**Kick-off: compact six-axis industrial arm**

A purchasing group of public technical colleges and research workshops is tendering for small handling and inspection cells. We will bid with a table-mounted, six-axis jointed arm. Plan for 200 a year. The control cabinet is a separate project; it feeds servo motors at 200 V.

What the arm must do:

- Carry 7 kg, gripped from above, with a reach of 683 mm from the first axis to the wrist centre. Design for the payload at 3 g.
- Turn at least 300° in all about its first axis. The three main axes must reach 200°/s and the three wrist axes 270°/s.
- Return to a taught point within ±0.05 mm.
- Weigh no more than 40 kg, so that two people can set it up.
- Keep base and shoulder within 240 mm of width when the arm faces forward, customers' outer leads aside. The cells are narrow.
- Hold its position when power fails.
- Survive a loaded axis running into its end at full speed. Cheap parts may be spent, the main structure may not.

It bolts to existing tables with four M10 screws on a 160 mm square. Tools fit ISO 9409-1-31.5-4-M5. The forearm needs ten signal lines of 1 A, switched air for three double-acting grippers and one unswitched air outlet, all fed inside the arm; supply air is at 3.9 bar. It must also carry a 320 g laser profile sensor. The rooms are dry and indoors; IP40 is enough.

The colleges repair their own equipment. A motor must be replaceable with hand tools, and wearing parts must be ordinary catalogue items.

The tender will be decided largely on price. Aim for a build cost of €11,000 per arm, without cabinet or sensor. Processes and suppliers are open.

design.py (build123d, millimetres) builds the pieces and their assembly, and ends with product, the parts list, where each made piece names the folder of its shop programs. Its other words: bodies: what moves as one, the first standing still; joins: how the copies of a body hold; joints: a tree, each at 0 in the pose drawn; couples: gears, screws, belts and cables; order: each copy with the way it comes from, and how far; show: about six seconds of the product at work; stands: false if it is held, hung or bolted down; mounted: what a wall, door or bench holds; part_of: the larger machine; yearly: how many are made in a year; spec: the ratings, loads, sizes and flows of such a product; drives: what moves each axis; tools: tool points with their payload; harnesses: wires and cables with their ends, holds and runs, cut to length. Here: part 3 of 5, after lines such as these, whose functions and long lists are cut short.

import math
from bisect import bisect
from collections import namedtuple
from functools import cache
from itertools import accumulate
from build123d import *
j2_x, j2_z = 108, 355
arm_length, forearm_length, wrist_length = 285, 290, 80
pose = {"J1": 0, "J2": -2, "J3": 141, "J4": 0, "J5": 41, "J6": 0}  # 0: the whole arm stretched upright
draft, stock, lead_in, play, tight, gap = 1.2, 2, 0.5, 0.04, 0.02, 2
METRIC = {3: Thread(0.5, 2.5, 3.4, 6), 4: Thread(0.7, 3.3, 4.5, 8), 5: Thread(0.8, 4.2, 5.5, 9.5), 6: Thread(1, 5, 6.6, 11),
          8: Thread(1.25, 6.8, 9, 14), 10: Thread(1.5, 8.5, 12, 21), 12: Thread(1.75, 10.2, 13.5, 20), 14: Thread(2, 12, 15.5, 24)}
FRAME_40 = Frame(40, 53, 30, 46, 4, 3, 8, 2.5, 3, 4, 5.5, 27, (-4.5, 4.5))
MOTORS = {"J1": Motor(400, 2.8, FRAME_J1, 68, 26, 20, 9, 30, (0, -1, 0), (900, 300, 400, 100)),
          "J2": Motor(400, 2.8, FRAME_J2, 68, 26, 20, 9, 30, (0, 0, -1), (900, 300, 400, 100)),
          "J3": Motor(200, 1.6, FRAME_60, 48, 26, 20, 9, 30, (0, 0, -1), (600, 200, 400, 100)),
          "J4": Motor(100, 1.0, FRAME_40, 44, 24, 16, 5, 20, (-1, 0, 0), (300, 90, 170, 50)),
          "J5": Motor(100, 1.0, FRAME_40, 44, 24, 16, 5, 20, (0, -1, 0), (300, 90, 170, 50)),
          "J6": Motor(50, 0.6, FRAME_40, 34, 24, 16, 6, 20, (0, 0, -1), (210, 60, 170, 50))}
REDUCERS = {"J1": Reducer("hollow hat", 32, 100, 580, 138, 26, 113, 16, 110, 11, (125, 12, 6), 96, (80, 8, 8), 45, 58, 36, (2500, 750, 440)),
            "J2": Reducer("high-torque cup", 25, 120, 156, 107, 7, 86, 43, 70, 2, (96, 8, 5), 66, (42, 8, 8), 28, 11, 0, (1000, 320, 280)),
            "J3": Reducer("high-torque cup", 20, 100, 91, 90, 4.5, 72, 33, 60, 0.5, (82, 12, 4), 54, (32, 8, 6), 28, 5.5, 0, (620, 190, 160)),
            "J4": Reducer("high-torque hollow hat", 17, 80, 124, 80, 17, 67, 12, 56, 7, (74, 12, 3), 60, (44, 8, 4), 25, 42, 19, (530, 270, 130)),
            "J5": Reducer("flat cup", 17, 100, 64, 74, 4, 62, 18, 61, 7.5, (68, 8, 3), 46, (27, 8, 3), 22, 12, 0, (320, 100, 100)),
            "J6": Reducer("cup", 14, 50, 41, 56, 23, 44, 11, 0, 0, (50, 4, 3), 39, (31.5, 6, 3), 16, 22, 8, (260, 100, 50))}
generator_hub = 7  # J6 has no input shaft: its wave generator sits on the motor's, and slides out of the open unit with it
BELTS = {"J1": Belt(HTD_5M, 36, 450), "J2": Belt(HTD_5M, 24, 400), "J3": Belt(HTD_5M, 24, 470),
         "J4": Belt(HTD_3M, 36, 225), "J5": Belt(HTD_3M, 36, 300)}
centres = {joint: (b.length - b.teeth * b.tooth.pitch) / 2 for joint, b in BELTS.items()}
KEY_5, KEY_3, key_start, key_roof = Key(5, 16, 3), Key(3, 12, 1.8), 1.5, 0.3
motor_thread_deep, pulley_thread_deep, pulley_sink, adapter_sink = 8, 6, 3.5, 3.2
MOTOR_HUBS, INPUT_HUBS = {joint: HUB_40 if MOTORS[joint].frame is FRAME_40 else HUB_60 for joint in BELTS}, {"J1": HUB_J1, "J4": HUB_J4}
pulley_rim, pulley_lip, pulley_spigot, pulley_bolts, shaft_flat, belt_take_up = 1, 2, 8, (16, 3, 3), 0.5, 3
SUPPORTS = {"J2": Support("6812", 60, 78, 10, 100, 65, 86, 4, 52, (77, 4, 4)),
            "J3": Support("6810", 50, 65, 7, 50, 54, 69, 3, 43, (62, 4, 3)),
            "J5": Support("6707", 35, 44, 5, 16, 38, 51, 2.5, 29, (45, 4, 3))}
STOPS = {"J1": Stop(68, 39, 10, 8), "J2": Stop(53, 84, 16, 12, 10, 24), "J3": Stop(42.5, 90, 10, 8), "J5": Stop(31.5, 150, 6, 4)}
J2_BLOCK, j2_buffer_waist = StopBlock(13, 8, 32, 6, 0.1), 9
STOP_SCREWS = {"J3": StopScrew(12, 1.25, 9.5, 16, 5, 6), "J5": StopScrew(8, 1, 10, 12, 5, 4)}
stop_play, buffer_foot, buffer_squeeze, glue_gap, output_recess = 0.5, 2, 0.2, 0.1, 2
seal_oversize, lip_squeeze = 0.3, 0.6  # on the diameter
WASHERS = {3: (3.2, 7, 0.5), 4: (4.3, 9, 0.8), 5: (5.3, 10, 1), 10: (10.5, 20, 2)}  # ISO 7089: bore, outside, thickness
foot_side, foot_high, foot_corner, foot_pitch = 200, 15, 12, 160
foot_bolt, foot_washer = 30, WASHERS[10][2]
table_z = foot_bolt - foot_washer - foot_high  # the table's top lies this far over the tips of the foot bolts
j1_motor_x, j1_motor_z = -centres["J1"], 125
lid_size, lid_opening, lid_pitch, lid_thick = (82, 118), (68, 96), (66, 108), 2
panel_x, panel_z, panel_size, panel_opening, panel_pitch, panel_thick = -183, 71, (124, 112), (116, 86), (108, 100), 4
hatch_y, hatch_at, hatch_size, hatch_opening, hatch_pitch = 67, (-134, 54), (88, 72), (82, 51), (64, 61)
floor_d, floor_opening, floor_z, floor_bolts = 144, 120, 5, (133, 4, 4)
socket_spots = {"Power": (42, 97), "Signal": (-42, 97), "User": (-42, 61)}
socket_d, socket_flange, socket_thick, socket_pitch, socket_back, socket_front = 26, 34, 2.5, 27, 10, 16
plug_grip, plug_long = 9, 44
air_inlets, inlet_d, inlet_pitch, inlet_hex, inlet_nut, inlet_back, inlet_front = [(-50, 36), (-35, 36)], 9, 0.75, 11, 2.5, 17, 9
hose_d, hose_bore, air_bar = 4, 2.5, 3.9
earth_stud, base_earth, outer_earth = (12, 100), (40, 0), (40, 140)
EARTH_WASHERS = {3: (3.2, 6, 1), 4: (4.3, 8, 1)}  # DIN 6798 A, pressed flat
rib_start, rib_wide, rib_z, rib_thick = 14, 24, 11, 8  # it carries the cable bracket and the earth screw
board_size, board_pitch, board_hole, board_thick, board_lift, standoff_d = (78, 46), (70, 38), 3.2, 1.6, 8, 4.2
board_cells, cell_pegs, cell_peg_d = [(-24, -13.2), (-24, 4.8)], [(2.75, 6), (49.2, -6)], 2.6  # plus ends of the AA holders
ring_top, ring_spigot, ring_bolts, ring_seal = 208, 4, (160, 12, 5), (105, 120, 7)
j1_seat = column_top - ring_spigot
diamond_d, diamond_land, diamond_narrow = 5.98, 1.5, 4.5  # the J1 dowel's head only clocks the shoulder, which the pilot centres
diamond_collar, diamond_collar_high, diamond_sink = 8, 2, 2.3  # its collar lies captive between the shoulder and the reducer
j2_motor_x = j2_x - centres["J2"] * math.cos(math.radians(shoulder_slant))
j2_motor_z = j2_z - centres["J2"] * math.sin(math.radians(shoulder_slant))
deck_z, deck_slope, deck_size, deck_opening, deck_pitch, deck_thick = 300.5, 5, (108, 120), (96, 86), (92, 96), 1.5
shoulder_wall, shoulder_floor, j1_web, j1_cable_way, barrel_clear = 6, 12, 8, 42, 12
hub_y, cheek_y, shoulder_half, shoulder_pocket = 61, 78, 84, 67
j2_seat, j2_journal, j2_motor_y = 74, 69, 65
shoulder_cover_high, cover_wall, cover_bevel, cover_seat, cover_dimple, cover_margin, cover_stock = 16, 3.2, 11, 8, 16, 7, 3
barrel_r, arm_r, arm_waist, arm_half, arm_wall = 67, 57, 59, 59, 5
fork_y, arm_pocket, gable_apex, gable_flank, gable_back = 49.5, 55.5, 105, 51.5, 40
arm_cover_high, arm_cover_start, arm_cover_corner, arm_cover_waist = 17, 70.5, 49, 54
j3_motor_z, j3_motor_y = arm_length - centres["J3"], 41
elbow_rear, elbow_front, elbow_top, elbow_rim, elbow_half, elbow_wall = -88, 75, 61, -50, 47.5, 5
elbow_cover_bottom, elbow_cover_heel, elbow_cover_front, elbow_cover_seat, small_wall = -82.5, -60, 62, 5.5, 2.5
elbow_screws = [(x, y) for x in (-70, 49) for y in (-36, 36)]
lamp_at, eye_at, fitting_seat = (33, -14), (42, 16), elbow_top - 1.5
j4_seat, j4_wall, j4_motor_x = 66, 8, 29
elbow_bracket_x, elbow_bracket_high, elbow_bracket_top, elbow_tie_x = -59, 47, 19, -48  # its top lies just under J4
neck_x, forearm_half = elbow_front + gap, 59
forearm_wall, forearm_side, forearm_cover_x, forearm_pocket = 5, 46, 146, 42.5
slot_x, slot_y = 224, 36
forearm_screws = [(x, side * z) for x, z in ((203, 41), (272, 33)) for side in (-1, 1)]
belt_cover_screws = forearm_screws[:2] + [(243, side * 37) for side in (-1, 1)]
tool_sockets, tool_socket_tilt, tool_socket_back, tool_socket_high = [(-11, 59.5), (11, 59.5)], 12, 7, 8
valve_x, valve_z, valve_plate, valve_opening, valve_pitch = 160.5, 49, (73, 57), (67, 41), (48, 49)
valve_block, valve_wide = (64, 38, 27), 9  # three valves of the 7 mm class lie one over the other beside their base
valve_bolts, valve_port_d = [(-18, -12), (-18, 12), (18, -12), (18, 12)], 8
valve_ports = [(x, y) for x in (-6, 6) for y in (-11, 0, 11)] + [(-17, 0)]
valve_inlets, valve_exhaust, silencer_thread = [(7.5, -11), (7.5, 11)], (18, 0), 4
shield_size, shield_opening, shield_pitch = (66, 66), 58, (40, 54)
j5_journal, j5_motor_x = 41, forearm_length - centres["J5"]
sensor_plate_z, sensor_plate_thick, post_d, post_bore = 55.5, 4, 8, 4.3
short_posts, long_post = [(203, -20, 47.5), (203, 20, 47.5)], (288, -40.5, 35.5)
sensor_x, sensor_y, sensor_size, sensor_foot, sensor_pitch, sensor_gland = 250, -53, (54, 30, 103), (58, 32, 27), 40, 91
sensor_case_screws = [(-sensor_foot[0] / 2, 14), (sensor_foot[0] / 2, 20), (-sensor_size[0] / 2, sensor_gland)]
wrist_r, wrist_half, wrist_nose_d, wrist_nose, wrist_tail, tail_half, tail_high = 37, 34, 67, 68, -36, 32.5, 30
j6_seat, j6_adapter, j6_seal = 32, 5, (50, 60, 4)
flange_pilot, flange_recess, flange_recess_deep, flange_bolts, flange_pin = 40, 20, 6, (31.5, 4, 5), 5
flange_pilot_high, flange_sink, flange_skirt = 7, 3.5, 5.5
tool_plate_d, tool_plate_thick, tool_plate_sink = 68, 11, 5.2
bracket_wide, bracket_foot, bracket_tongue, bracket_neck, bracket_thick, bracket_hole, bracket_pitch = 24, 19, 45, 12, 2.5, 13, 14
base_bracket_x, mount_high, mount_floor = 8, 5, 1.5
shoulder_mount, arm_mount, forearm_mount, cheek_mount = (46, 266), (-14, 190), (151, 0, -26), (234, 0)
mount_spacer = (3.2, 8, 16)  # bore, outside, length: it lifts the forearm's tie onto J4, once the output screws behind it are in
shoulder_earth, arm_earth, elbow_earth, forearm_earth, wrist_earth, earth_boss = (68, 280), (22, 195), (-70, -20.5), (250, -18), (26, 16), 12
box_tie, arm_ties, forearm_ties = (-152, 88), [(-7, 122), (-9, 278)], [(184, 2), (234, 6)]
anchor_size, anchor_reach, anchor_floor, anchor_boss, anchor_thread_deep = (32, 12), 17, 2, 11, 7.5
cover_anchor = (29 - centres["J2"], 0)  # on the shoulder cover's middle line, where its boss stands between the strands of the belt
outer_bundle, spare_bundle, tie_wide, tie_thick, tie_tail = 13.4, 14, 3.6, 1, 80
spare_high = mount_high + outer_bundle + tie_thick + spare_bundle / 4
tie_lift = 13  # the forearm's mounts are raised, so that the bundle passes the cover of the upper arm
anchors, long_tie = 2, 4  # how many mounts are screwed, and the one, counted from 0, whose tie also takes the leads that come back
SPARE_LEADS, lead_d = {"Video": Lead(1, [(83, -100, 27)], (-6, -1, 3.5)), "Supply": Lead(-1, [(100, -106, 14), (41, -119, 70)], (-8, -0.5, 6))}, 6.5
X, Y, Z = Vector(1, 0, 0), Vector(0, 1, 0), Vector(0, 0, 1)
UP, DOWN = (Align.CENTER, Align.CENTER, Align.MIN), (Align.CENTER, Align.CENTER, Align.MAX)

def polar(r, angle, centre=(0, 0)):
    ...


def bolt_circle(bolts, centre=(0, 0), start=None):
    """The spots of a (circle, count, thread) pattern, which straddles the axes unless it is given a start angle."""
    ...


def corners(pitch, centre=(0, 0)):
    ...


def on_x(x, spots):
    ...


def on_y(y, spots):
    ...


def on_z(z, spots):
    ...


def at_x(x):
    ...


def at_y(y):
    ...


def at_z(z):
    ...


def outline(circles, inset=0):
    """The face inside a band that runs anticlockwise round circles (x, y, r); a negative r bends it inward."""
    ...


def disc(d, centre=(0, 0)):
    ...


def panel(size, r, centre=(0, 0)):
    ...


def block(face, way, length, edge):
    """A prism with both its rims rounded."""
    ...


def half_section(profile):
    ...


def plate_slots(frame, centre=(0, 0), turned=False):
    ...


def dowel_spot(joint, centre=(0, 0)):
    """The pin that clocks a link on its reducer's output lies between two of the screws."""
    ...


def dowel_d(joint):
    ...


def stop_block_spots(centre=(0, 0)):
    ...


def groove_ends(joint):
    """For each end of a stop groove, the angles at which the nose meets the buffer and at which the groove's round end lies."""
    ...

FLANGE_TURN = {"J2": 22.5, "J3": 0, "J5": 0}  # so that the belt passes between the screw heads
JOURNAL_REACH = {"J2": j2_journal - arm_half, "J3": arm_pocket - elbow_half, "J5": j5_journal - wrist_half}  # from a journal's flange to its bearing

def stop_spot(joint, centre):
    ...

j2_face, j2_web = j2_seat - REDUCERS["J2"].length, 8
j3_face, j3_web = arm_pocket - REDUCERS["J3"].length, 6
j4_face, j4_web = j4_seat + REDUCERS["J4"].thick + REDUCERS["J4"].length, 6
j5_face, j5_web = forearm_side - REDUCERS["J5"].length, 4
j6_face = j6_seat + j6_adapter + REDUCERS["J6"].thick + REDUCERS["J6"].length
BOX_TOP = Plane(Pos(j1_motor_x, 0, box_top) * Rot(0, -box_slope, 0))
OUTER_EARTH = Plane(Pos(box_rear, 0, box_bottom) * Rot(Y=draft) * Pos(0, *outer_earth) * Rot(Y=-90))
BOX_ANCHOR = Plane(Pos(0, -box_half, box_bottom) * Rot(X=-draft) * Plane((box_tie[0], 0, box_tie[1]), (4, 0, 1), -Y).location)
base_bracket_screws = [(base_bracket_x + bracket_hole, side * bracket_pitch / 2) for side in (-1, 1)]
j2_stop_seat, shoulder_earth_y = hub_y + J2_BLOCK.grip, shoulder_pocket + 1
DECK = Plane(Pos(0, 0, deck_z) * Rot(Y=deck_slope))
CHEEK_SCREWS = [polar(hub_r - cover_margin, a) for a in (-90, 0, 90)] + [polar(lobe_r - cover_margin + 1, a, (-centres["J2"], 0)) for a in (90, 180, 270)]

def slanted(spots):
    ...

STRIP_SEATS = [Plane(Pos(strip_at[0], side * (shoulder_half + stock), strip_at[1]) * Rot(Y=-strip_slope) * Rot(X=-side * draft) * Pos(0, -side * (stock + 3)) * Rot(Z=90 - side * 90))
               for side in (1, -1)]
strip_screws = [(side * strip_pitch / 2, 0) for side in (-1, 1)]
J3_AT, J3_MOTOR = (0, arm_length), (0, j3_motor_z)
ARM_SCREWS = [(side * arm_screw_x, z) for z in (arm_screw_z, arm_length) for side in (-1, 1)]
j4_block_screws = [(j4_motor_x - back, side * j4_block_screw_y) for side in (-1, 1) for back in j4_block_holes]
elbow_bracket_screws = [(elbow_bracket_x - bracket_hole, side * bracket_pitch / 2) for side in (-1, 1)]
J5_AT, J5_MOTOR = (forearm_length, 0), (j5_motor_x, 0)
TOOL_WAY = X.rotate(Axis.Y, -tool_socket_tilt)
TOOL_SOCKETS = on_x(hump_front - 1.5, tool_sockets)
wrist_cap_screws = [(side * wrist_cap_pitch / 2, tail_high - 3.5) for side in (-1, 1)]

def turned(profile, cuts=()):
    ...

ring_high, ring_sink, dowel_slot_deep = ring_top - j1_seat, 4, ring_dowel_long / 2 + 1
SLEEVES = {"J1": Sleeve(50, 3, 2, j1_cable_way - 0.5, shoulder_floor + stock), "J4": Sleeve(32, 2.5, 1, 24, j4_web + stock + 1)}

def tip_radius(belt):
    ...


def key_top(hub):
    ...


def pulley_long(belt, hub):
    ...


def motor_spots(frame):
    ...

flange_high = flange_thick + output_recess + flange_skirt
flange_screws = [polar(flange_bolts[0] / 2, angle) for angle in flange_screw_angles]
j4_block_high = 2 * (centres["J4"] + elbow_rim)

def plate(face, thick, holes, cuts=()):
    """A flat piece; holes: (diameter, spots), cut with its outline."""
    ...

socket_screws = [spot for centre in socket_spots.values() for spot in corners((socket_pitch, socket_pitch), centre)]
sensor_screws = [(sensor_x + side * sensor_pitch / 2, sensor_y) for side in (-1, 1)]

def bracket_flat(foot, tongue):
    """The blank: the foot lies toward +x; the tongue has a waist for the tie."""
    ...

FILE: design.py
def make_cable_bracket():
    t = bracket_thick
    flat = bracket_flat(bracket_foot, bracket_tongue)
    with BuildPart() as bracket:
        extrude(flat & Pos(2 * t + 50, 0) * Face.make_rect(100, 100), t, dir=Z)
        extrude(Rot(Y=90) * (flat & Pos(-2 * t - 50, 0) * Face.make_rect(100, 100)), t, dir=X)
        revolve(at_x(2 * t) * Pos(0, t / 2) * Face.make_rect(bracket_wide, t), Axis((2 * t, 0, 2 * t), Y), 90)
    return bracket.part


def elbow_bracket_flat(tail):
    """The blank: the foot lies toward +x; the other end has a waist for the tie."""
    waist = elbow_bracket_x + elbow_bracket_top - elbow_tie_x - tail
    with BuildSketch() as flat:
        add(panel((bracket_foot + tail, bracket_wide), 3, ((bracket_foot - tail) / 2, 0)))
        for side in (-1, 1):
            add(panel((5, bracket_wide), 2, (waist, side * (bracket_wide + bracket_neck) / 2)), mode=Mode.SUBTRACT)
            add(disc(METRIC[3].clear, (bracket_hole, side * bracket_pitch / 2)), mode=Mode.SUBTRACT)
    return flat.face()


def make_elbow_bracket():
    """A Z: foot, upright, and a top that the harness lies along."""
    t, high, flat = bracket_thick, elbow_bracket_high, elbow_bracket_flat(elbow_bracket_top)
    with BuildPart() as bracket:
        extrude(flat & Pos(2 * t + 50, 0) * Face.make_rect(100, 100), t, dir=Z)
        revolve(at_x(2 * t) * Pos(0, t / 2) * Face.make_rect(bracket_wide, t), Axis((2 * t, 0, 2 * t), Y), 90)
        extrude(at_z(2 * t) * Pos(t / 2, 0) * Face.make_rect(t, bracket_wide), high - 4 * t, dir=Z)
        revolve(at_x(-t) * Pos(0, high - t / 2) * Face.make_rect(bracket_wide, t), Axis((-t, 0, high - 2 * t), Y), 90)
        extrude(at_z(high - t) * (flat & Pos(-t - 50, 0) * Face.make_rect(100, 100)), t, dir=Z)
    return bracket.part


def make_battery_board():
    pegs = [(x + along, y + across) for x, y in board_cells for along, across in cell_pegs]
    return plate(Face.make_rect(*board_size), board_thick, [(board_hole, corners(board_pitch)), (cell_peg_d, pegs)])


# ================================================================ bought units
def motor_section(frame):
    with BuildSketch() as section:
        Rectangle(frame.side, frame.side)
        Circle(frame.diagonal / 2, mode=Mode.INTERSECT)
    return section.face()


def motor_length(motor):
    return motor.stator + motor.brake + motor.encoder


def make_motor_stator(motor):
    """AC servo motor: flange, wound stator and bearings; the flange's face is z = 0."""
    frame = motor.frame
    with BuildPart() as stator:
        extrude(motor_section(frame), -motor.stator)
        Cylinder((frame.pilot - play) / 2, 2.4, align=UP)
        Hole(frame.shaft / 2 + 1.05)
        with Locations((0, 0, -10)):
            Cylinder(frame.side / 4 + 0.4, motor.stator - 16, align=DOWN, mode=Mode.SUBTRACT)
        with Locations(*motor_spots(frame)):
            Hole(frame.thread / 2, motor_thread_deep)
    return stator.part


def pulley_seat(joint, hub, collar):
    """A pulley's place on its shaft, against the collar; those of J1 go on teeth first."""
    return Pos(0, 0, collar + pulley_long(BELTS[joint], hub)) * Rot(X=180) if joint == "J1" else Pos(0, 0, collar)


def key_seat(hub):
    """The floor of the shaft's keyway, in the pulley's coordinates."""
    return Plane((hub.bore / 2 - hub.key.sunk, 0, key_start + hub.key.long / 2), Z, X).location


def make_key(key):
    """DIN 6885 A."""
    with BuildPart() as piece:
        with BuildSketch():
            SlotOverall(key.long, key.side)
        extrude(amount=key.side)
    return piece.part


def make_motor_rotor(joint):
    motor, hub = MOTORS[joint], MOTOR_HUBS.get(joint)
    frame = motor.frame
    r, magnets, tail = frame.shaft / 2 - 0.01, frame.side / 4, -motor.stator - motor.brake - 5
    with BuildPart() as rotor:
        revolve(half_section([(0, tail), (r + 1, tail), (r + 1, 6.1 - motor.stator), (magnets, 6.1 - motor.stator), (magnets, -10.1), (r + 1, -10.1),
                              (r + 1, motor.collar), (r, motor.collar), (r, motor.shaft, lead_in), (0, motor.shaft)]), Axis.Z)
        if hub:
            add(pulley_seat(joint, hub, motor.collar) * key_seat(hub) * make_key(hub.key), mode=Mode.SUBTRACT)
        else:
            with Locations((frame.shaft - shaft_flat, 0, motor.collar)):
                Box(frame.shaft, frame.shaft, motor.shaft, align=UP, mode=Mode.SUBTRACT)
    return rotor.part


def make_motor_brake(motor):
    with BuildPart() as brake:
        extrude(at_z(-motor.stator) * motor_section(motor.frame), -motor.brake)
        Cylinder(motor.frame.shaft / 2 + 1.05, motor_length(motor), align=DOWN, mode=Mode.SUBTRACT)
    return brake.part


def motor_sockets(motor):
    """The mouths of the power socket (Micro-Fit 2x3) and of the encoder socket (JST PH 7)."""
    length, half, way = motor_length(motor), motor.frame.side / 2 - 2, Vector(motor.socket_way)
    if way.Z and motor.frame is FRAME_40:
        return [Plane((x, 0, -length), Y, way) for x in (-5, 6.5)]
    if way.Z:
        return [Plane((0, y, -length), X, way) for y in (9, -1)]
    return [Plane(way * half + Z.cross(way) * along + Z * (motor.encoder / 2 - length), Z.cross(way), way) for along in (-9, 6.5)]


def make_motor_encoder(motor):
    side = motor.frame.side - 4
    with BuildPart() as encoder:
        extrude(at_z(-motor_length(motor)) * panel((side, side), 3), motor.encoder)
        with Locations((0, 0, motor.encoder - motor_length(motor))):
            Hole(motor.frame.shaft / 2 + 1.2, 5.5)
        for mouth, size in zip(motor_sockets(motor), ((10.3, 7.3), (16.2, 4.9))):
            extrude(mouth * Face.make_rect(*size), -6.2, mode=Mode.SUBTRACT)
    return encoder.part


def output_deep(unit):
    return 1.5 * unit.output_bolts[2] + 0.5 if unit.output_bolts[2] < 5 else unit.output_bolts[2] + 2


def reducer_levels(unit):
    """The back of the output flange, the middle of the crossed rollers, and the end of the room that holds flexspline and wave generator."""
    back = output_deep(unit) + 1.5 - unit.length
    return back, 5 if unit.thick > unit.length else back, unit.thick + max(unit.cap_high - 6, 0) - 1.5


def flexspline_r(unit):
    return round(unit.size * 2.54 / 2, 1)


def make_reducer_housing(unit):
    """Circular spline, outer ring of the crossed rollers, input bearings and lip seals; z = 0 is the flange's face on the output side."""
    _, rollers, roof = reducer_levels(unit)
    pilot, flange, cap = ((d - play) / 2 for d in (unit.pilot, unit.flange, unit.cap))
    race, spline, shaft, top = unit.output / 2 + 0.03, flexspline_r(unit) + 0.05, unit.shaft / 2 + 1.05, unit.thick + unit.cap_high
    rear = [(cap, unit.thick), (cap, top, 0.3), (shaft, top), (shaft, roof), (spline, roof)] if unit.cap else [(spline, top)]
    with BuildPart() as housing:
        revolve(half_section([(race, 3 - unit.length), (pilot, 3 - unit.length, lead_in), (pilot, 0), (flange, 0, 0.3), (flange, unit.thick, 0.3), *rear,
                              (spline, rollers + 2), (race, rollers + 2), (race, rollers + 1), (race + 1, rollers), (race, rollers - 1)]), Axis.Z)
        with Locations(*bolt_circle(unit.bolts)):
            Cylinder(METRIC[unit.bolts[2]].clear / 2, unit.thick, align=UP, mode=Mode.SUBTRACT)
    return housing.part


def output_spots(joint):
    return [(x, -y) for x, y in flange_screws] if joint == "J6" else bolt_circle(REDUCERS[joint].output_bolts)


def make_reducer_output(joint):
    """Output flange, inner ring of the crossed rollers and flexspline."""
    unit = REDUCERS[joint]
    back, rollers, roof = reducer_levels(unit)
    r, spline, bore = (unit.output - play) / 2, flexspline_r(unit), unit.bore / 2 if joint in SLEEVES else 0
    with BuildPart() as output:
        revolve(half_section([(bore, -unit.length), (r, -unit.length, lead_in), (r, rollers - 1), (r + 1, rollers), (r, rollers + 1), (r, rollers + 1.5),
                              (spline, rollers + 1.5), (spline, roof - 0.5), (spline - 1, roof - 0.5), (spline - 1, back), (bore, back)]), Axis.Z)
        with Locations(*on_z(-unit.length, output_spots(joint))):
            Cylinder(unit.output_bolts[2] / 2, output_deep(unit), align=UP, mode=Mode.SUBTRACT)
        extrude(at_z(-unit.length) * disc(dowel_d(joint), dowel_spot(joint)), dowel_d(joint) + 1, mode=Mode.SUBTRACT)
        if joint in SLEEVES:
            extrude(at_z(-unit.length) * disc(SLEEVES[joint].flange), SLEEVES[joint].thick, mode=Mode.SUBTRACT)
    return output.part


def input_pulley_z(joint):
    end, hub = REDUCERS[joint].shaft_end, INPUT_HUBS.get(joint)
    return end - pulley_long(BELTS[joint], hub) if hub else end


generator_end = REDUCERS["J6"].shaft_end + MOTORS["J6"].collar - MOTORS["J6"].shaft
generator_screw_z = generator_end + generator_hub / 2


def make_wave_generator(joint):
    """The wave generator on its input shaft."""
    unit = REDUCERS[joint]
    roof = reducer_levels(unit)[2]
    cam, r, collar = flexspline_r(unit) - 1.1, unit.shaft / 2 - 0.01, input_pulley_z(joint)
    low = roof - 10 if unit.cap else generator_end + generator_hub
    with BuildPart() as generator:
        revolve(half_section([(0, low), (cam, low, lead_in), (cam, roof - 0.1), (r + 1, roof - 0.1), (r + 1, collar), (0, collar)]), Axis.Z)
        if hub := INPUT_HUBS.get(joint):
            revolve(half_section([(0, collar), (r, collar), (r, unit.shaft_end, lead_in), (0, unit.shaft_end)]), Axis.Z)
            add(pulley_seat(joint, hub, collar) * key_seat(hub) * make_key(hub.key), mode=Mode.SUBTRACT)
            Hole(unit.bore / 2)
        elif unit.bore:  # a hub with a D bore for the motor's shaft, and two set screws
            extrude(at_z(generator_end) * disc(unit.shaft), generator_hub)
            with BuildSketch(at_z(generator_end)):
                Circle(unit.bore / 2)
                with Locations((unit.bore - shaft_flat + 0.01, 0)):
                    Rectangle(unit.bore, unit.bore, mode=Mode.SUBTRACT)
            extrude(amount=collar - generator_end, mode=Mode.SUBTRACT)
            for way in (X, Y):
                extrude(Plane((0, 0, generator_screw_z), z_dir=way) * disc(3), unit.shaft, mode=Mode.SUBTRACT)
        else:
            revolve(half_section([(0, collar), (pulley_spigot / 2 - 0.01, collar), (pulley_spigot / 2 - 0.01, collar + 3, 0.3), (0, collar + 3)]), Axis.Z)
            with Locations(*on_z(collar, bolt_circle(pulley_bolts))):
                Hole(pulley_bolts[2] / 2, pulley_thread_deep)
    return generator.part


def make_belt(joint):
    """From the motor's pulley at the origin toward +x; the teeth that lie in the pulleys' grooves are left out"""
    tooth, r, span = BELTS[joint].tooth, tip_radius(BELTS[joint]) + 0.01, centres[joint]
    with BuildPart() as belt:
        with BuildSketch():
            with Locations((span / 2, 0)):
                SlotCenterToCenter(span, 2 * (r + tooth.back))
                SlotCenterToCenter(span, 2 * r, mode=Mode.SUBTRACT)
                with GridLocations(tooth.pitch, 2 * r - tooth.depth / 2, int(span / tooth.pitch) - 5, 2):
                    Circle(0.47 * tooth.groove)
        extrude(amount=tooth.width)
    return belt.part


def make_bearing_ring(support, inner):
    bore, outside, wide = support.bore / 2, support.outside / 2, support.wide
    race = (bore + outside) / 2 + (-0.03 if inner else 0.03)
    edge = bore if inner else outside
    return turned([(edge, 0, 0.3), (race, 0), (race, 0.3 * wide), (race + 0.2 * wide, wide / 2), (race, 0.7 * wide), (race, wide), (edge, wide, 0.3)])


def make_lip_seal(size):
    """As sold, before bore and shaft squeeze it."""
    shaft, bore, wide = (size[0] - lip_squeeze) / 2, (size[1] + seal_oversize) / 2, size[2]
    return turned([(bore - 1.5, 0), (bore, 0, 0.3), (bore, wide), (shaft + 1.5, wide), (shaft, 0.3 * wide), (shaft, 0.15 * wide), (shaft + 1, 0.15 * wide),
                   (shaft + 2.5, wide - 1.2), (bore - 1.5, wide - 1.2)])


def make_o_ring(ring):
    """As sold, lying on the floor of its groove; z = 0 is the face that squeezes it."""
    with BuildPart() as piece:
        with Locations((0, 0, ring.cord / 2 - ring.groove_deep)):
            Torus((ring.bore + ring.cord) / 2, ring.cord / 2)
    return piece.part


HEADS = {"ISO4762": {3: (5.5, 3, 2.5), 4: (7, 4, 3), 5: (8.5, 5, 4), 6: (10, 6, 5), 8: (13, 8, 6), 10: (16, 10, 8)},
         "ISO7380": {3: (5.7, 1.65, 2), 4: (7.6, 2.2, 2.5)}, "ISO4026": {3: (3, 0, 1.5), 4: (4, 0, 2)}}  # across, high, key


@cache
def make_screw(standard, d, length):
    across, high, key = HEADS[standard][d]
    head = {"ISO4762": [(across / 2, 0), (across / 2, high, d / 12)], "ISO4026": [],
            "ISO7380": [(across / 2, 0), (across / 2, 0.2 * high), (0.4 * across, 0.65 * high), (0.25 * across, high)]}[standard]
    with BuildPart() as screw:
        revolve(half_section([(0, -length), (d / 2, -length, d / 10), (d / 2, 0), *head, (0, high)]), Axis.Z)
        with BuildSketch(at_z(high)):
            RegularPolygon(key / 2, 6, major_radius=False)
        extrude(amount=-0.55 * key, mode=Mode.SUBTRACT)
    return screw.part


def make_dowel(d, length):
    return turned([(0, 0), (d / 2, 0, d / 10), (d / 2, length, d / 10), (0, length)])


def make_diamond_pin(d):
    """A round shank, a collar, and a head that bears on two lands only; it is pressed in with its x pointing away from the joint's axis."""
    half = [(diamond_land / 2, -d / 2), (diamond_narrow / 2, 0), (diamond_land / 2, d / 2)]
    neck = d + diamond_collar_high
    with BuildPart() as pin:
        revolve(half_section([(0, 0), (d / 2, 0, d / 10), (d / 2, d), (diamond_collar / 2, d), (diamond_collar / 2, neck), (diamond_d / 2, neck),
                              (diamond_d / 2, neck + d, d / 10), (0, neck + d)]), Axis.Z)
        with BuildSketch(at_z(neck)):
            Circle(d)
            Polygon(*half, *((-x, -y) for x, y in half), align=None, mode=Mode.SUBTRACT)
        extrude(amount=d, mode=Mode.SUBTRACT)
    return pin.part


def make_tube(bore, outside, length):
    return turned([(bore / 2, 0), (outside / 2, 0), (outside / 2, length), (bore / 2, length)])


def make_post(foot):
    return make_tube(post_bore, post_d, sensor_plate_z - foot[2])


def make_panel_socket():
    """Circular socket with a square flange."""
    r = socket_d / 2
    with BuildPart() as socket:
        revolve(half_section([(0, -socket_back), (r, -socket_back, 1), (r, socket_front, 0.5), (r - 2, socket_front), (r - 2, 5), (0, 5)]), Axis.Z)
        add(plate(panel((socket_flange, socket_flange), 3), socket_thick, [(METRIC[3].clear, corners((socket_pitch, socket_pitch)))]))
    return socket.part


def make_cable_plug():
    """Its mate, with coupling nut and back shell; z = 0 is the socket's mouth."""
    r = socket_d / 2
    return turned([(0, 0), (r, 0), (r, -plug_grip), (r + 2.5, -plug_grip, 0.5), (r + 2.5, 8, 1), (r - 1, 8), (r - 1, 28), (8, 34), (8, plug_long, 1), (0, plug_long)])


def make_inlet_nut():
    with BuildPart() as nut:
        with BuildSketch():
            RegularPolygon(inlet_hex / 2, 6, major_radius=False)
            Circle(inlet_d / 2, mode=Mode.SUBTRACT)
        extrude(amount=inlet_nut)
    return nut.part


def make_air_inlet():
    """Bulkhead union: a hose is pushed into each end."""
    r, hose, middle = inlet_d / 2, hose_d / 2, (inlet_front - inlet_back) / 2
    half = [(hose_bore / 2, middle + 1), (hose, middle + 1), (hose, inlet_front), (r - 0.5, inlet_front), (r - 0.5, inlet_front - 1), (hose + 1, inlet_front - 1),
            (hose + 1, inlet_front - 2.5), (r, inlet_front - 2.5, 0.4)]
    with BuildPart() as union:
        revolve(half_section(half + [(radius, 2 * middle - z, *chamfer) for radius, z, *chamfer in reversed(half)]), Axis.Z)
        add(make_inlet_nut())
    return union.part


def make_blanking_plug():
    """It shuts an air outlet that no tool uses."""
    return turned([(0, -11), (hose_d / 2, -11, 0.4), (hose_d / 2, 0), (3, 0), (3, 2, 0.4), (0, 2)])


def make_tool_socket():
    """M8 panel socket."""
    return turned([(0, -tool_socket_back), (4, -tool_socket_back, 0.4), (4, 0), (5.5, 0), (5.5, 2.5), (4, 2.5), (4, tool_socket_high, 0.4), (0, tool_socket_high)])

def make_tool_cap():
    """It shuts an M8 socket that no tool uses; z = 0 is the socket's mouth."""
    return turned([(0, 0), (4, 0), (4, -5), (5.5, -5, 0.5), (5.5, 3, 0.5), (0, 3)])


VALVE_SOCKET = Plane((-valve_block[0] / 2, 0, -valve_block[2] / 2), Y, -X)  # JST XH 8: no other plug in the arm has its pitch or its width


def make_valve_manifold():
    with BuildPart() as manifold:
        Box(*valve_block, align=DOWN)
        with Locations(*((0, -valve_block[1] / 2, -k * valve_wide) for k in (1, 2))):  # seams between the three valves
            Box(valve_block[0], 2, 0.8, mode=Mode.SUBTRACT)
        with Locations(*valve_ports, valve_exhaust):
            Cylinder(valve_port_d / 2, lid_thick + 1, align=UP)
        with Locations(*valve_ports):
            Hole(2, 9)
        with Locations(valve_exhaust):
            Hole(2.5, 9)
        with Locations(*valve_bolts):
            Hole(1.5, 6)
        with Locations(*on_z(-valve_block[2], valve_inlets)):
            Hole(2, 9)
        extrude(VALVE_SOCKET * Face.make_rect(22.7, 6.1), -5.5, mode=Mode.SUBTRACT)
    return manifold.part


def make_silencer():
    """Sintered bronze, M5: the three valves exhaust through it into the open."""
    with BuildPart() as silencer:
        revolve(half_section([(0, -silencer_thread), (2.5, -silencer_thread, 0.4), (2.5, 0), (3.2, 0), (3.2, 5, 1), (0, 5)]), Axis.Z)
        with BuildSketch():
            RegularPolygon(4, 6, major_radius=False)
        extrude(amount=3)
        extrude(at_z(3) * disc(3), -3 - silencer_thread, mode=Mode.SUBTRACT)
    return silencer.part


def make_sensor():
    """Laser profile sensor on its foot, with the cable gland at the front and the screws of its case."""
    long, wide, high = sensor_size
    with BuildPart() as sensor:
        add(block(panel(sensor_size[:2], 2), Z, high - 5, 1))
        add(block(panel(sensor_foot[:2], 2), Z, sensor_foot[2], 0.5))
        add(block(at_z(high - 8) * panel((long - 12, wide - 2), 2), Z, 8, 1))
        extrude(at_x(long / 2) * disc(11, (0, sensor_gland)), 10, dir=X)
        with BuildSketch(at_x(long / 2)):
            with Locations((0, sensor_gland)):
                RegularPolygon(6, 6, major_radius=False)
        extrude(amount=4)
        for x, z in sensor_case_screws:
            for y in (-10, 10):
                add(Plane((x, y, z), z_dir=X * x).location * make_screw("ISO7380", 3, 3))
        with Locations(*((side * sensor_pitch / 2, 0) for side in (-1, 1))):
            Cylinder(2, 8, align=UP, mode=Mode.SUBTRACT)
    return sensor.part


def make_eye_bolt():
    """DIN 580 M6."""
    with BuildPart() as bolt:
        revolve(half_section([(0, -11), (3, -11, 0.5), (3, 0), (8.5, 0), (8.5, 2.5), (5, 6), (0, 6)]), Axis.Z)
        with Locations((0, 0, 15.5)):
            Torus(11, 3, rotation=(90, 0, 0))
    return bolt.part


def make_lamp():
    with BuildPart() as lamp:
        revolve(half_section([(0, -10), (4, -10, 0.5), (4, 0), (8, 0), (8, 5, 1), (6.5, 5), (6.5, 16), (0, 16)]), Axis.Z)
        fillet(lamp.edges().sort_by(Axis.Z)[-1], 5)
    return lamp.part


def make_tie_mount():
    """Screw-down saddle; the cable lies along x."""
    with BuildPart() as mount:
        add(block(panel((15, 10), 2), Z, mount_high, 0.5))
        with Locations((0, 0, mount_high)):
            CounterBoreHole(METRIC[3].clear / 2, 3.2, mount_high - mount_floor)
        with Locations((0, 0, 3)):
            Box(4, 10, 1.6, mode=Mode.SUBTRACT)
    return mount.part


def lead_start(name):
    x, z = forearm_ties[0]
    return Vector(x + tie_wide, -forearm_half - tie_lift - spare_high, z + SPARE_LEADS[name].side * spare_bundle / 4)


def moulded_plug(name, profile):
    """A plug with the end of its lead, as far as the tie that holds it, in the forearm's coordinates."""
    lead, start = SPARE_LEADS[name], lead_start(name)
    with BuildPart() as plug:
        with BuildLine() as way:
            in_tie = Line(start, start - X * 2 * tie_wide)
            Spline(in_tie @ 1, *lead.path, tangents=(-X, lead.way))
        sweep(Plane(start, z_dir=X) * disc(lead_d), way.wire())
        add(Plane(lead.path[-1], z_dir=lead.way).offset(-1).location * turned(profile))
    return plug.part


def make_video_plug():
    """BNC plug in a moulded boot."""
    return moulded_plug("Video", [(0, 0), (5, 0), (6, 18), (10, 22, 2), (10, 40), (12, 42), (12, 50, 1), (7, 50), (7, 61, 0.5), (5, 61), (5, 52), (0, 52)])


def make_supply_plug():
    """Barrel plug 5.5 x 2.1."""
    return moulded_plug("Supply", [(0, 0), (4, 0), (8, 6, 1.5), (8, 30, 1.5), (2.75, 30), (2.75, 40, 0.3), (1.05, 40), (1.05, 32), (0, 32)])


def strap(more, tail):
    """A cable tie through a mount's slot and round the bundle; it takes a further turn round each of the circles in more."""
    bundle = (0, mount_high + outer_bundle / 2, outer_bundle / 2)
    turns = [[(-4.8, 3.9, 0.6), (4.8, 3.9, 0.6), bundle], *([circle] for circle in more)]
    x, y, r = (more or [bundle])[0]
    with BuildPart() as band:
        with BuildSketch(Plane.YZ):
            add([outline(turn, -tie_thick) for turn in turns])
            with Locations((x + r, y)):
                Rectangle(4.5, 5.5, align=(Align.MIN, Align.CENTER))
                Rectangle(tail, tie_thick, align=(Align.MIN, Align.CENTER))
            add([outline(turn, -0.05) for turn in turns], mode=Mode.SUBTRACT)
        extrude(amount=tie_wide / 2, both=True)
    return band.part


def make_cable_tie():
    return strap([], 7)


def make_long_tie():
    return strap([(side * spare_bundle / 4, spare_high, spare_bundle / 4) for side in (1, -1)], tie_tail)


def make_tie_anchor():
    """Screw-down anchor; the tie passes at the origin, and the cable lies along x."""
    with BuildPart() as anchor:
        add(block(panel(anchor_size, 4, (anchor_reach / 2, 0)), Z, mount_high, 0.5))
        with Locations((anchor_reach, 0, mount_high)):
            CounterBoreHole(METRIC[4].clear / 2, METRIC[4].sink / 2, mount_high - anchor_floor)
        with Locations((0, 0, 2.8)):
            Box(5, anchor_size[1], 1.8, mode=Mode.SUBTRACT)
        with Locations(*((0, side * anchor_size[1] / 2, 1.9) for side in (-1, 1))):
            Box(5, anchor_size[1] - 9, mount_high, align=UP, mode=Mode.SUBTRACT)
    return anchor.part


def make_stick_on_mount(side, lift):
    with BuildPart() as mount:
        extrude(panel((side, side), 2), 1.5)
        extrude(panel((9, 9), 1), mount_high + lift)
        with Locations((0, 0, 2.8 + lift)):
            Box(5, 9, 1.8, mode=Mode.SUBTRACT)
    return mount.part


# ================================================================ where everything stands
BASE = Pos(0, 0, table_z)
SHOULDER = BASE * Rot(Z=pose["J1"])
UPPER_ARM = SHOULDER * Pos(j2_x, 0, j2_z) * Rot(Y=pose["J2"])
AT_ELBOW = UPPER_ARM * Pos(0, 0, arm_length) * Rot(Y=pose["J3"] - 90)
AT_FOREARM = AT_ELBOW * Rot(X=pose["J4"])
AT_WRIST = AT_FOREARM * Pos(forearm_length, 0, 0) * Rot(Y=pose["J5"])
AT_FLANGE = AT_WRIST * Rot(X=pose["J6"])


def stand(link, origin, z, x=None):
    """The place of a piece whose own z points along z, in a link's coordinates."""
    return link * Plane(origin=origin, x_dir=x, z_dir=z).location


def point(place, *spot):
    return (place * Pos(*spot)).position


def heading(place, *way):
    return (point(place, *way) - place.position).normalized()


to_j2_motor = Vector(j2_motor_x - j2_x, 0, j2_motor_z - j2_z).normalized()
MOTOR_AT = {"J1": stand(BASE, (j1_motor_x, 0, j1_motor_z), Z, Y),
            "J2": stand(SHOULDER, (j2_motor_x, j2_motor_y, j2_motor_z), Y, X),
            "J3": stand(UPPER_ARM, (0, j3_motor_y, j3_motor_z), Y, -X),
            "J4": stand(AT_ELBOW, (j4_motor_x, 0, -centres["J4"]), X, Y),
            "J5": stand(AT_FOREARM, (j5_motor_x, forearm_side, 0), Y, Z),
            "J6": stand(AT_WRIST, (j6_seat, 0, 0), X, Y)}
j4_flange, j6_flange = j4_face - REDUCERS["J4"].length, j6_face - REDUCERS["J6"].length
REDUCER_AT = {"J1": stand(BASE, (0, 0, j1_seat), -Z, X),
              "J2": stand(SHOULDER, (j2_x, j2_seat, j2_z), Y, to_j2_motor) * Rot(Z=FLANGE_TURN["J2"]),
              "J3": stand(UPPER_ARM, (0, arm_pocket, arm_length), Y, X) * Rot(Z=FLANGE_TURN["J3"]),
              "J4": stand(AT_ELBOW, (j4_flange, 0, 0), -X, Y),
              "J5": stand(AT_FOREARM, (forearm_length, forearm_side, 0), Y, X),
              "J6": stand(AT_WRIST, (j6_flange, 0, 0), -X, Y + Z)}
OUTPUT_AT = {"J1": stand(SHOULDER, (0, 0, j1_seat), -Z, X),
             "J2": stand(UPPER_ARM, (0, j2_seat, 0), Y, X),
             "J3": stand(AT_ELBOW, (0, arm_pocket, 0), Y, X),
             "J4": stand(AT_FOREARM, (j4_flange, 0, 0), -X, Y),
             "J5": stand(AT_WRIST, (0, forearm_side, 0), Y, X),
             "J6": stand(AT_FLANGE, (j6_flange, 0, 0), -X, Y)}
JOURNAL_AT = {"J2": stand(SHOULDER, (j2_x, -j2_journal, j2_z), Y, to_j2_motor),
              "J3": stand(UPPER_ARM, (0, -arm_pocket, arm_length), Y, X),
              "J5": stand(AT_FOREARM, (forearm_length, -j5_journal, 0), Y, X)}
BEARING_AT = {joint: place * Pos(0, 0, JOURNAL_REACH[joint]) for joint, place in JOURNAL_AT.items()}
MOTOR_PULLEY_AT = {joint: MOTOR_AT[joint] * pulley_seat(joint, hub, MOTORS[joint].collar) for joint, hub in MOTOR_HUBS.items()}
INPUT_PULLEY_AT = {joint: REDUCER_AT[joint] * pulley_seat(joint, INPUT_HUBS.get(joint), input_pulley_z(joint)) for joint in BELTS}
DOWEL_AT = {joint: OUTPUT_AT[joint] * Pos(*dowel_spot(joint), -REDUCERS[joint].length - dowel_d(joint)) for joint in REDUCERS}
DOWEL_AT["J1"] *= Pos(0, 0, -diamond_sink)
SLEEVE_AT = {joint: OUTPUT_AT[joint] * Pos(0, 0, -REDUCERS[joint].length - sleeve.bell_high) for joint, sleeve in SLEEVES.items()}
STOP_SCREW_AT = {joint: stand(link, on_y(-inner - STOP_SCREWS[joint].grip - STOP_SCREWS[joint].high, [stop_spot(joint, centre)])[0], Y)
                 for joint, link, centre, inner in (("J3", UPPER_ARM, J3_AT, fork_y), ("J5", AT_FOREARM, J5_AT, slot_y))}
STOP_BLOCK_AT = stand(SHOULDER, (j2_x, -j2_stop_seat - J2_BLOCK.flange, j2_z), Y, X) * Rot(Z=-2 * STOPS["J2"].angle)


def buffers_at(joint, link, face, way):
    ends = [[face.from_local_coords(polar(STOPS[joint].r, angle)) for angle in angles] for angles in groove_ends(joint)]
    return [stand(link, end - way * STOPS[joint].deep, way, end - nose) for nose, end in ends]


BUFFERS_AT = {"J1": buffers_at("J1", BASE, at_z(ring_top), Z), "J2": buffers_at("J2", UPPER_ARM, at_y(-arm_half), -Y),
              "J3": buffers_at("J3", AT_ELBOW, at_y(-elbow_half), -Y), "J5": buffers_at("J5", AT_WRIST, at_y(-wrist_half), -Y)}


def key_in(pulley_at, hub):
    return pulley_at * key_seat(hub) * make_key(hub.key)


def belt_at(joint):
    axis = (MOTOR_PULLEY_AT[joint].inverse() * REDUCER_AT[joint]).position
    return stand(MOTOR_PULLEY_AT[joint], (0, 0, MOTOR_HUBS[joint].length + pulley_rim + 0.5), Z, (axis.X, axis.Y, 0))


PANEL_AT = stand(BASE, (panel_x - panel_thick, 0, panel_z), X, Y)
SOCKET_AT = {name: stand(BASE, (panel_x - panel_thick, *spot), -X, Y) for name, spot in socket_spots.items()}
INLET_AT = [stand(BASE, (panel_x - panel_thick, *spot), -X, Y) for spot in air_inlets]
# Each earth screw: z points out of its seat, and its wires leave along x.
EARTH_AT = {"Plate": stand(BASE, (panel_x, *earth_stud), X, -Z), "Base": stand(BASE, (*base_earth, rib_z), -Z, Y), "Outer": BASE * OUTER_EARTH.location,
            "Shoulder": stand(SHOULDER, on_y(-shoulder_earth_y, [shoulder_earth])[0], -Y, (-1, 0, -3)),
            "Arm": stand(UPPER_ARM, on_y(-arm_half, [arm_earth])[0], -Y, Z),
            "Elbow": stand(AT_ELBOW, (*elbow_earth, elbow_rim), -Z, (3, -1, 0)),
            "Forearm": stand(AT_FOREARM, on_y(-forearm_side, [forearm_earth])[0], -Y, -X),
            "Wrist": stand(AT_WRIST, (wrist_tail - 1, *wrist_earth), -X, -Z)}
EARTH_THREAD = {name: 3 if name == "Wrist" else 4 for name in EARTH_AT}
HATCH_AT = stand(BASE, (hatch_at[0], hatch_y + lid_thick, hatch_at[1]), -Y, X)
BOARD_AT = HATCH_AT * Pos(0, 0, board_lift)
BRACKET_AT = [BASE * Pos(base_bracket_x, 0, rib_z - bracket_thick), stand(AT_ELBOW, (elbow_bracket_x, 0, elbow_rim - bracket_thick), Z, -X)]
MOUNT_AT = [stand(SHOULDER, on_y(-shoulder_pocket, [shoulder_mount])[0], -Y, -to_j2_motor),
            stand(UPPER_ARM, on_y(-arm_pocket - 1, [arm_mount])[0], -Y, (1, 0, 3)),
            stand(AT_FOREARM, Vector(forearm_mount) + Z * mount_spacer[2], Z, X),
            stand(AT_FOREARM, on_y(-forearm_pocket, [cheek_mount])[0], -Y, X)]
SHOULDER_COVER_AT = [stand(SHOULDER, (j2_x, way.Y * shoulder_half, j2_z), way, -to_j2_motor) for way in (Y, -Y)]
OUTER_MOUNT_AT = [BASE * BOX_ANCHOR.location, SHOULDER_COVER_AT[1] * Pos(cover_anchor[0] - anchor_reach, 0, shoulder_cover_high),
                  *(stand(UPPER_ARM, spot, -Y, (lean, 0, 1)) for spot, lean in zip(on_y(-arm_half - arm_cover_high, arm_ties), (-0.3, 0.05))),
                  *(stand(AT_FOREARM, spot, -Y, X) for spot in on_y(-forearm_half, forearm_ties))]
TIE_AT = OUTER_MOUNT_AT[:long_tie] + [place * Pos(0, 0, tie_lift) for place in OUTER_MOUNT_AT[long_tie:]]
J4_BLOCK_AT = [AT_ELBOW * Pos(j4_motor_x, 0, -centres["J4"]) * Rot(X=turn) * Pos(0, 0, -j4_block_high / 2) for turn in (0, 180)]
VALVE_AT = AT_FOREARM * Pos(valve_x, 0, valve_z)
TOOL_SOCKET_AT = [stand(AT_FOREARM, mouth, TOOL_WAY, Y) for mouth in TOOL_SOCKETS]
SENSOR_AT = AT_FOREARM * Pos(sensor_x, sensor_y, sensor_plate_z + sensor_plate_thick)
SHIELD_AT = stand(AT_FOREARM, (slot_x, 0, 0), X, Y)
LAMP_AT = AT_ELBOW * Pos(*lamp_at, fitting_seat)
CAP_AT = stand(AT_WRIST, (wrist_tail - 1, 0, 0), -X, Z)
FLANGE_AT = stand(AT_FLANGE, (wrist_length - flange_high, 0, 0), X, Y)
TOOL_PLATE_AT = stand(AT_FLANGE, (wrist_length - output_recess, 0, 0), X, Y)

# ================================================================ screws
# Cap screws of the drives are of class 12.9. Screws get medium thread locker, or a nylon patch where they pass through plastics;
# the earth screws are locked by their serrated washers.
Screws = namedtuple("Screws", "standard d length places")


def cap_screws(d, length, link, way, seats):
    return Screws("ISO4762", d, length, [stand(link, seat, way) for seat in seats])


def button_screws(d, length, link, way, seats):
    return Screws("ISO7380", d, length, [stand(link, seat, way) for seat in seats])


def set_screws(d, place, z, tips):
    """Two, along x and y, with their tips so far from the axis."""
    length = 2 * d - 2
    return Screws("ISO4026", d, length, [stand(place, way * (tip + length) + Z * z, way) for way, tip in zip((X, Y), tips)])


def hub_screws(hub, pulley_at):
    return set_screws(hub.thread, pulley_at, hub.length / 2, (key_top(hub), hub.bore / 2 - 0.01))


SCREWS = {
    "Foot bolt": cap_screws(10, foot_bolt, BASE, Z, on_z(foot_high + foot_washer, corners((foot_pitch, foot_pitch)))),
    "Floor screw": button_screws(4, 10, BASE, -Z, on_z(floor_z - lid_thick, bolt_circle(floor_bolts))),
    "Base bracket screw": button_screws(3, 8, BASE, -Z, on_z(rib_z - bracket_thick, base_bracket_screws)),
    "Lid screw": button_screws(4, 10, BASE * BOX_TOP.location, Z, on_z(0, corners(lid_pitch))),
    "Connector plate screw": button_screws(4, 10, PANEL_AT, -Z, on_z(0, corners(panel_pitch))),
    "Socket screw": cap_screws(3, 6, BASE, -X, on_x(panel_x - panel_thick - socket_thick, socket_screws)),
    **{f"{name} earth screw": button_screws(d, 5 if name == "Plate" else 2 * d, EARTH_AT[name], Z, [Z * EARTH_WASHERS[d][2]]) for name, d in EARTH_THREAD.items()},
    "Hatch screw": button_screws(4, 8, HATCH_AT, -Z, on_z(0, corners(hatch_pitch))),
    "Board screw": button_screws(3, 6, BOARD_AT, Z, on_z(board_thick, corners(board_pitch))),
    "Ring screw": cap_screws(5, 25, BASE, Z, on_z(ring_top - ring_sink, bolt_circle(ring_bolts))),
    "Deck screw": button_screws(3, 6, SHOULDER * DECK.location, Z, on_z(deck_thick, corners(deck_pitch))),
    **{f"{side} strip screw": button_screws(3, 6, SHOULDER * seat.location, Z, on_z(deck_thick, strip_screws)) for side, seat in zip(("Left", "Right"), STRIP_SEATS)},
    "J2 block screw": cap_screws(J2_BLOCK.thread, 20, STOP_BLOCK_AT, -Z, on_z(0, stop_block_spots())),
    "J4 block screw": cap_screws(3, 25, AT_ELBOW, -Z, on_z(elbow_rim - j4_block_high, j4_block_screws)),
    "Elbow bracket screw": button_screws(3, 8, AT_ELBOW, -Z, on_z(elbow_rim - bracket_thick, elbow_bracket_screws)),
    "Elbow cover screw": cap_screws(4, 12, AT_ELBOW, -Z, on_z(elbow_rim - elbow_cover_seat, elbow_screws)),
    "Tie mount screw": Screws("ISO7380", 3, 6, [MOUNT_AT[k] * Pos(0, 0, mount_floor) for k in (0, 1, 3)]),
    "Spacer screw": Screws("ISO7380", 3, 25, [MOUNT_AT[2] * Pos(0, 0, mount_floor)]),
    **{f"{name} anchor screw": Screws("ISO7380", 4, 8, [place * Pos(anchor_reach, 0, anchor_floor)]) for name, place in zip(("Base", "Shoulder"), OUTER_MOUNT_AT)},
    "Valve screw": button_screws(3, 6, VALVE_AT, Z, on_z(lid_thick, valve_bolts)),
    "Valve plate screw": button_screws(3, 6, VALVE_AT, Z, on_z(lid_thick, corners(valve_pitch))),
    "Shield screw": button_screws(3, 6, SHIELD_AT, Z, on_z(deck_thick, corners(shield_pitch))),
    "Short post screw": cap_screws(4, 20, AT_FOREARM, Z, on_z(sensor_plate_z + sensor_plate_thick, [post[:2] for post in short_posts])),
    "Long post screw": cap_screws(4, 30, AT_FOREARM, Z, on_z(sensor_plate_z + sensor_plate_thick, [long_post[:2]])),
    "Sensor screw": cap_screws(4, 10, AT_FOREARM, -Z, on_z(sensor_plate_z, sensor_screws)),
    "Wrist cap screw": cap_screws(3, 8, AT_WRIST, -X, on_x(wrist_tail - 4, wrist_cap_screws)),
    "J6 set screw": set_screws(3, OUTPUT_AT["J6"], generator_screw_z, (FRAME_40.shaft / 2 - shaft_flat, FRAME_40.shaft / 2 - 0.01)),
    "J6 output screw": cap_screws(3, 10, FLANGE_AT, Z, on_z(flange_high - flange_sink, flange_screws)),
    "Tool plate screw": cap_screws(5, 10, TOOL_PLATE_AT, Z, on_z(tool_plate_thick - tool_plate_sink, bolt_circle(flange_bolts))),
}
for side, way, spots in (("Left", Y, belt_cover_screws), ("Right", -Y, forearm_screws)):
    SCREWS[f"{side} shoulder screw"] = button_screws(4, 14, SHOULDER, way, on_y(way.Y * (shoulder_half + cover_seat), slanted(CHEEK_SCREWS)))
    SCREWS[f"{side} arm screw"] = button_screws(4, 16, UPPER_ARM, way, on_y(way.Y * (arm_half + cover_seat), ARM_SCREWS))
    SCREWS[f"{side} forearm screw"] = cap_screws(3, 8, AT_FOREARM, way, on_y(way.Y * (forearm_side + 3), spots))
for joint, length in (("J1", 10), ("J2", 10), ("J3", 10), ("J4", 8), ("J5", 8), ("J6", 8)):
    frame = MOTORS[joint].frame
    grip = frame.plate if joint in BELTS else j6_adapter - adapter_sink
    SCREWS[f"{joint} motor screw"] = cap_screws(frame.thread, length, MOTOR_AT[joint], Z, on_z(grip, motor_spots(frame)))
for joint, length in (("J1", 12), ("J2", 12), ("J3", 12), ("J4", 8), ("J5", 8)):
    frame = MOTORS[joint].frame
    SCREWS[f"{joint} plate screw"] = cap_screws(frame.plate_thread, length, MOTOR_AT[joint], Z, on_z(frame.plate + WASHERS[frame.plate_thread][2], plate_slots(frame)))
for joint, way, length in (("J1", Z, 35), ("J2", Z, 16), ("J3", Z, 10), ("J4", -Z, 25), ("J5", Z, 12), ("J6", -Z, 35)):
    unit = REDUCERS[joint]
    SCREWS[f"{joint} reducer screw"] = cap_screws(unit.bolts[2], length, REDUCER_AT[joint], way, on_z(unit.thick if way is Z else 0, bolt_circle(unit.bolts)))
for joint, web, length in (("J1", j1_web, 16), ("J2", j2_web, 16), ("J3", j3_web, 12), ("J4", j4_web + WASHERS[4][2], 12), ("J5", j5_web, 8)):
    unit = REDUCERS[joint]
    SCREWS[f"{joint} output screw"] = cap_screws(unit.output_bolts[2], length, OUTPUT_AT[joint], -Z, on_z(-unit.length - web, output_spots(joint)))
for joint, journal_length, pulley_length in (("J2", 10, 12), ("J3", 8, 12), ("J5", 6, 8)):
    support, head_seat = SUPPORTS[joint], BELTS[joint].tooth.width + 1 + pulley_rim - pulley_sink
    SCREWS[f"{joint} journal screw"] = button_screws(support.bolts[2], journal_length, JOURNAL_AT[joint], -Z, on_z(-support.thick, bolt_circle(support.bolts)))
    SCREWS[f"{joint} pulley screw"] = cap_screws(pulley_bolts[2], pulley_length, INPUT_PULLEY_AT[joint], Z, on_z(head_seat, bolt_circle(pulley_bolts)))
for joint in BELTS:
    SCREWS[f"{joint} set screw"] = hub_screws(MOTOR_HUBS[joint], MOTOR_PULLEY_AT[joint])
for joint, hub in INPUT_HUBS.items():
    SCREWS[f"{joint} pulley screw"] = hub_screws(hub, INPUT_PULLEY_AT[joint])


def screws(name):
    *size, places = SCREWS[name]
    return [place * make_screw(*size) for place in places]


def washers_under(name):
    size = WASHERS[SCREWS[name].d]
    washer = make_tube(*size)
    return [place * Pos(0, 0, -size[2]) * washer for place in SCREWS[name].places]


# ================================================================ wiring
# The controller stands in a cabinet of its own (200 to 240 V, 2 kVA); its two-channel stop circuit cuts the amplifiers and lets the brakes close.
#   200 V three-phase, one amplifier a motor, 0.6 to 2.8 A (three times that at peak): power cable, which carries nothing but phases and earths
#   5 V, 0.6 A, on two wires an encoder, and its serial pair in a thin screened cable whose screen has a pin at both ends: signal cable, pins 1 to 30
#   3.6 V from the battery board keeps the encoders' turn counts; the controller reads it on pins 31 and 32
#   24 V, 2 A, one output a brake, and the lamp that shows servo power: signal cable, pins 33 to 46
#   24 V for six valve coils, and ten tool lines of 1 A: user cable
#   earth: 1.5 mm2 to base and connector plate, and a terminal outside on the base; from the base a lead of 0.75 mm2 goes to a screw on a bare
#          seat in every link (0.05 ohm to the wrist), crimped through each ring so that a loose screw doesn't part it
#   air at 3.9 bar: one hose feeds the three valves, which exhaust through the silencer, the other the unswitched outlet
# All wires inside are insulated for 600 V, and every solder cup is sleeved.
def jack(copy, by, place, **more):
    """A harness end at a place whose z is the way out and whose x is the row of pins."""
    return {"on": copy, "by": by, "at": place.position, "out": heading(place, Z), "row": heading(place, X), **more}


def solder_cups(copy, place, count, pitch):
    grid = sorted((Vector(i + j / 2, j * math.sqrt(3) / 2) * pitch for i in range(-4, 5) for j in range(-4, 5)), key=lambda spot: round(spot.length, 3))
    return jack(copy, "solder", place, pins={str(k + 1): point(place, spot) for k, spot in enumerate(grid[:count])})


def tie(copy, place, spot, along):
    return {"tie": copy, "at": point(place, spot), "along": heading(place, along)}


def breakout(link, spot, along):
    return {"at": point(link, spot), "along": heading(link, along)}


def via(link, *spots):
    return [point(link, spot) for spot in spots]


SOCKET_PINS, PIN_PITCH = {"Power": 26, "Signal": 55, "User": 19}, {"Power": 4, "Signal": 2.8, "User": 2.8}
PHASE_WIRES = {400: "AWG22", 200: "AWG24", 100: "AWG26", 50: "AWG26"}  # by watts
FLEX = "PTFE flex 600 V"  # fine-stranded robot wire
COLOURS = ["brown", "white", "blue", "black", "grey", "pink", "violet"]
BONDED = ["Base", "Shoulder", "Arm", "Elbow", "Forearm", "Wrist"]


def servo_wires(k, joint):
    motor, size = MOTORS[joint], PHASE_WIRES[MOTORS[joint].watts]
    power = [(f"{joint}_U", "red", motor.amps), (f"{joint}_V", "white", motor.amps), (f"{joint}_W", "black", motor.amps), ("PE", "green-yellow", 0)]
    return [*([net, f"Power.{4 * k + pin}", f"{joint} motor.{pin}", f"{size} {FLEX} {colour}", amps] for pin, (net, colour, amps) in enumerate(power, 1)),
            [f"{joint}_BRAKE", f"Signal.{2 * k + 33}", f"{joint} motor.5", f"AWG26 {FLEX} yellow", 0.3],
            ["0V_BRAKE", f"Signal.{2 * k + 34}", f"{joint} motor.6", f"AWG26 {FLEX} blue", 0.3],
            ["+5V", f"Signal.{5 * k + 1}", f"{joint} encoder.1", f"AWG26 {FLEX} red", 0.1], ["0V", f"Signal.{5 * k + 2}", f"{joint} encoder.2", f"AWG26 {FLEX} black", 0.1],
            ["BAT+", f"cells.{2 * k + 1}", f"{joint} encoder.3", f"AWG28 {FLEX} orange"], ["BAT-", f"cells.{2 * k + 2}", f"{joint} encoder.4", f"AWG28 {FLEX} brown"]]


def encoder_cable(k, joint):
    cores = [(f"{joint}_SD+", 5, "blue"), (f"{joint}_SD-", 6, "white"), ("SCREEN", 7, "clear")]
    return {"kind": "3x0.08 screened robot cable PTFE, one twisted pair and drain wire", "d": 2, "from": "Signal", "to": f"{joint} encoder",
            "cores": [[net, f"{5 * k + n}", f"{pin}", *rest] for n, (net, pin, *rest) in enumerate(cores, 3)]}


def lamp_coupling(way, mate):
    """It lies beside the J4 encoder, under the elbow cover."""
    return {"by": "PicoBlade 2", "body": "elbow", "mates": mate, "at": point(AT_ELBOW, -54, 29, -40), "out": heading(AT_ELBOW, way), "row": heading(AT_ELBOW, X)}


def sleeved(*run):
    return {"via": list(run), "cover": "braid"}


def tool_coupling(k, way, mate, **more):
    """With these two pairs parted, the forearm's whole branch draws back through J4, and so out of the J4 belt."""
    return {"by": "PicoBlade 5", "body": "forearm", "mates": mate, "keyed": "by its side", "at": point(AT_FOREARM, 122, 2 * tool_sockets[k - 1][0], 10),
            "out": heading(AT_FOREARM, way), "row": heading(AT_FOREARM, Y), **more}


ARM_HARNESS = {
    "name": "Arm", "after": "Base earth screw-1",
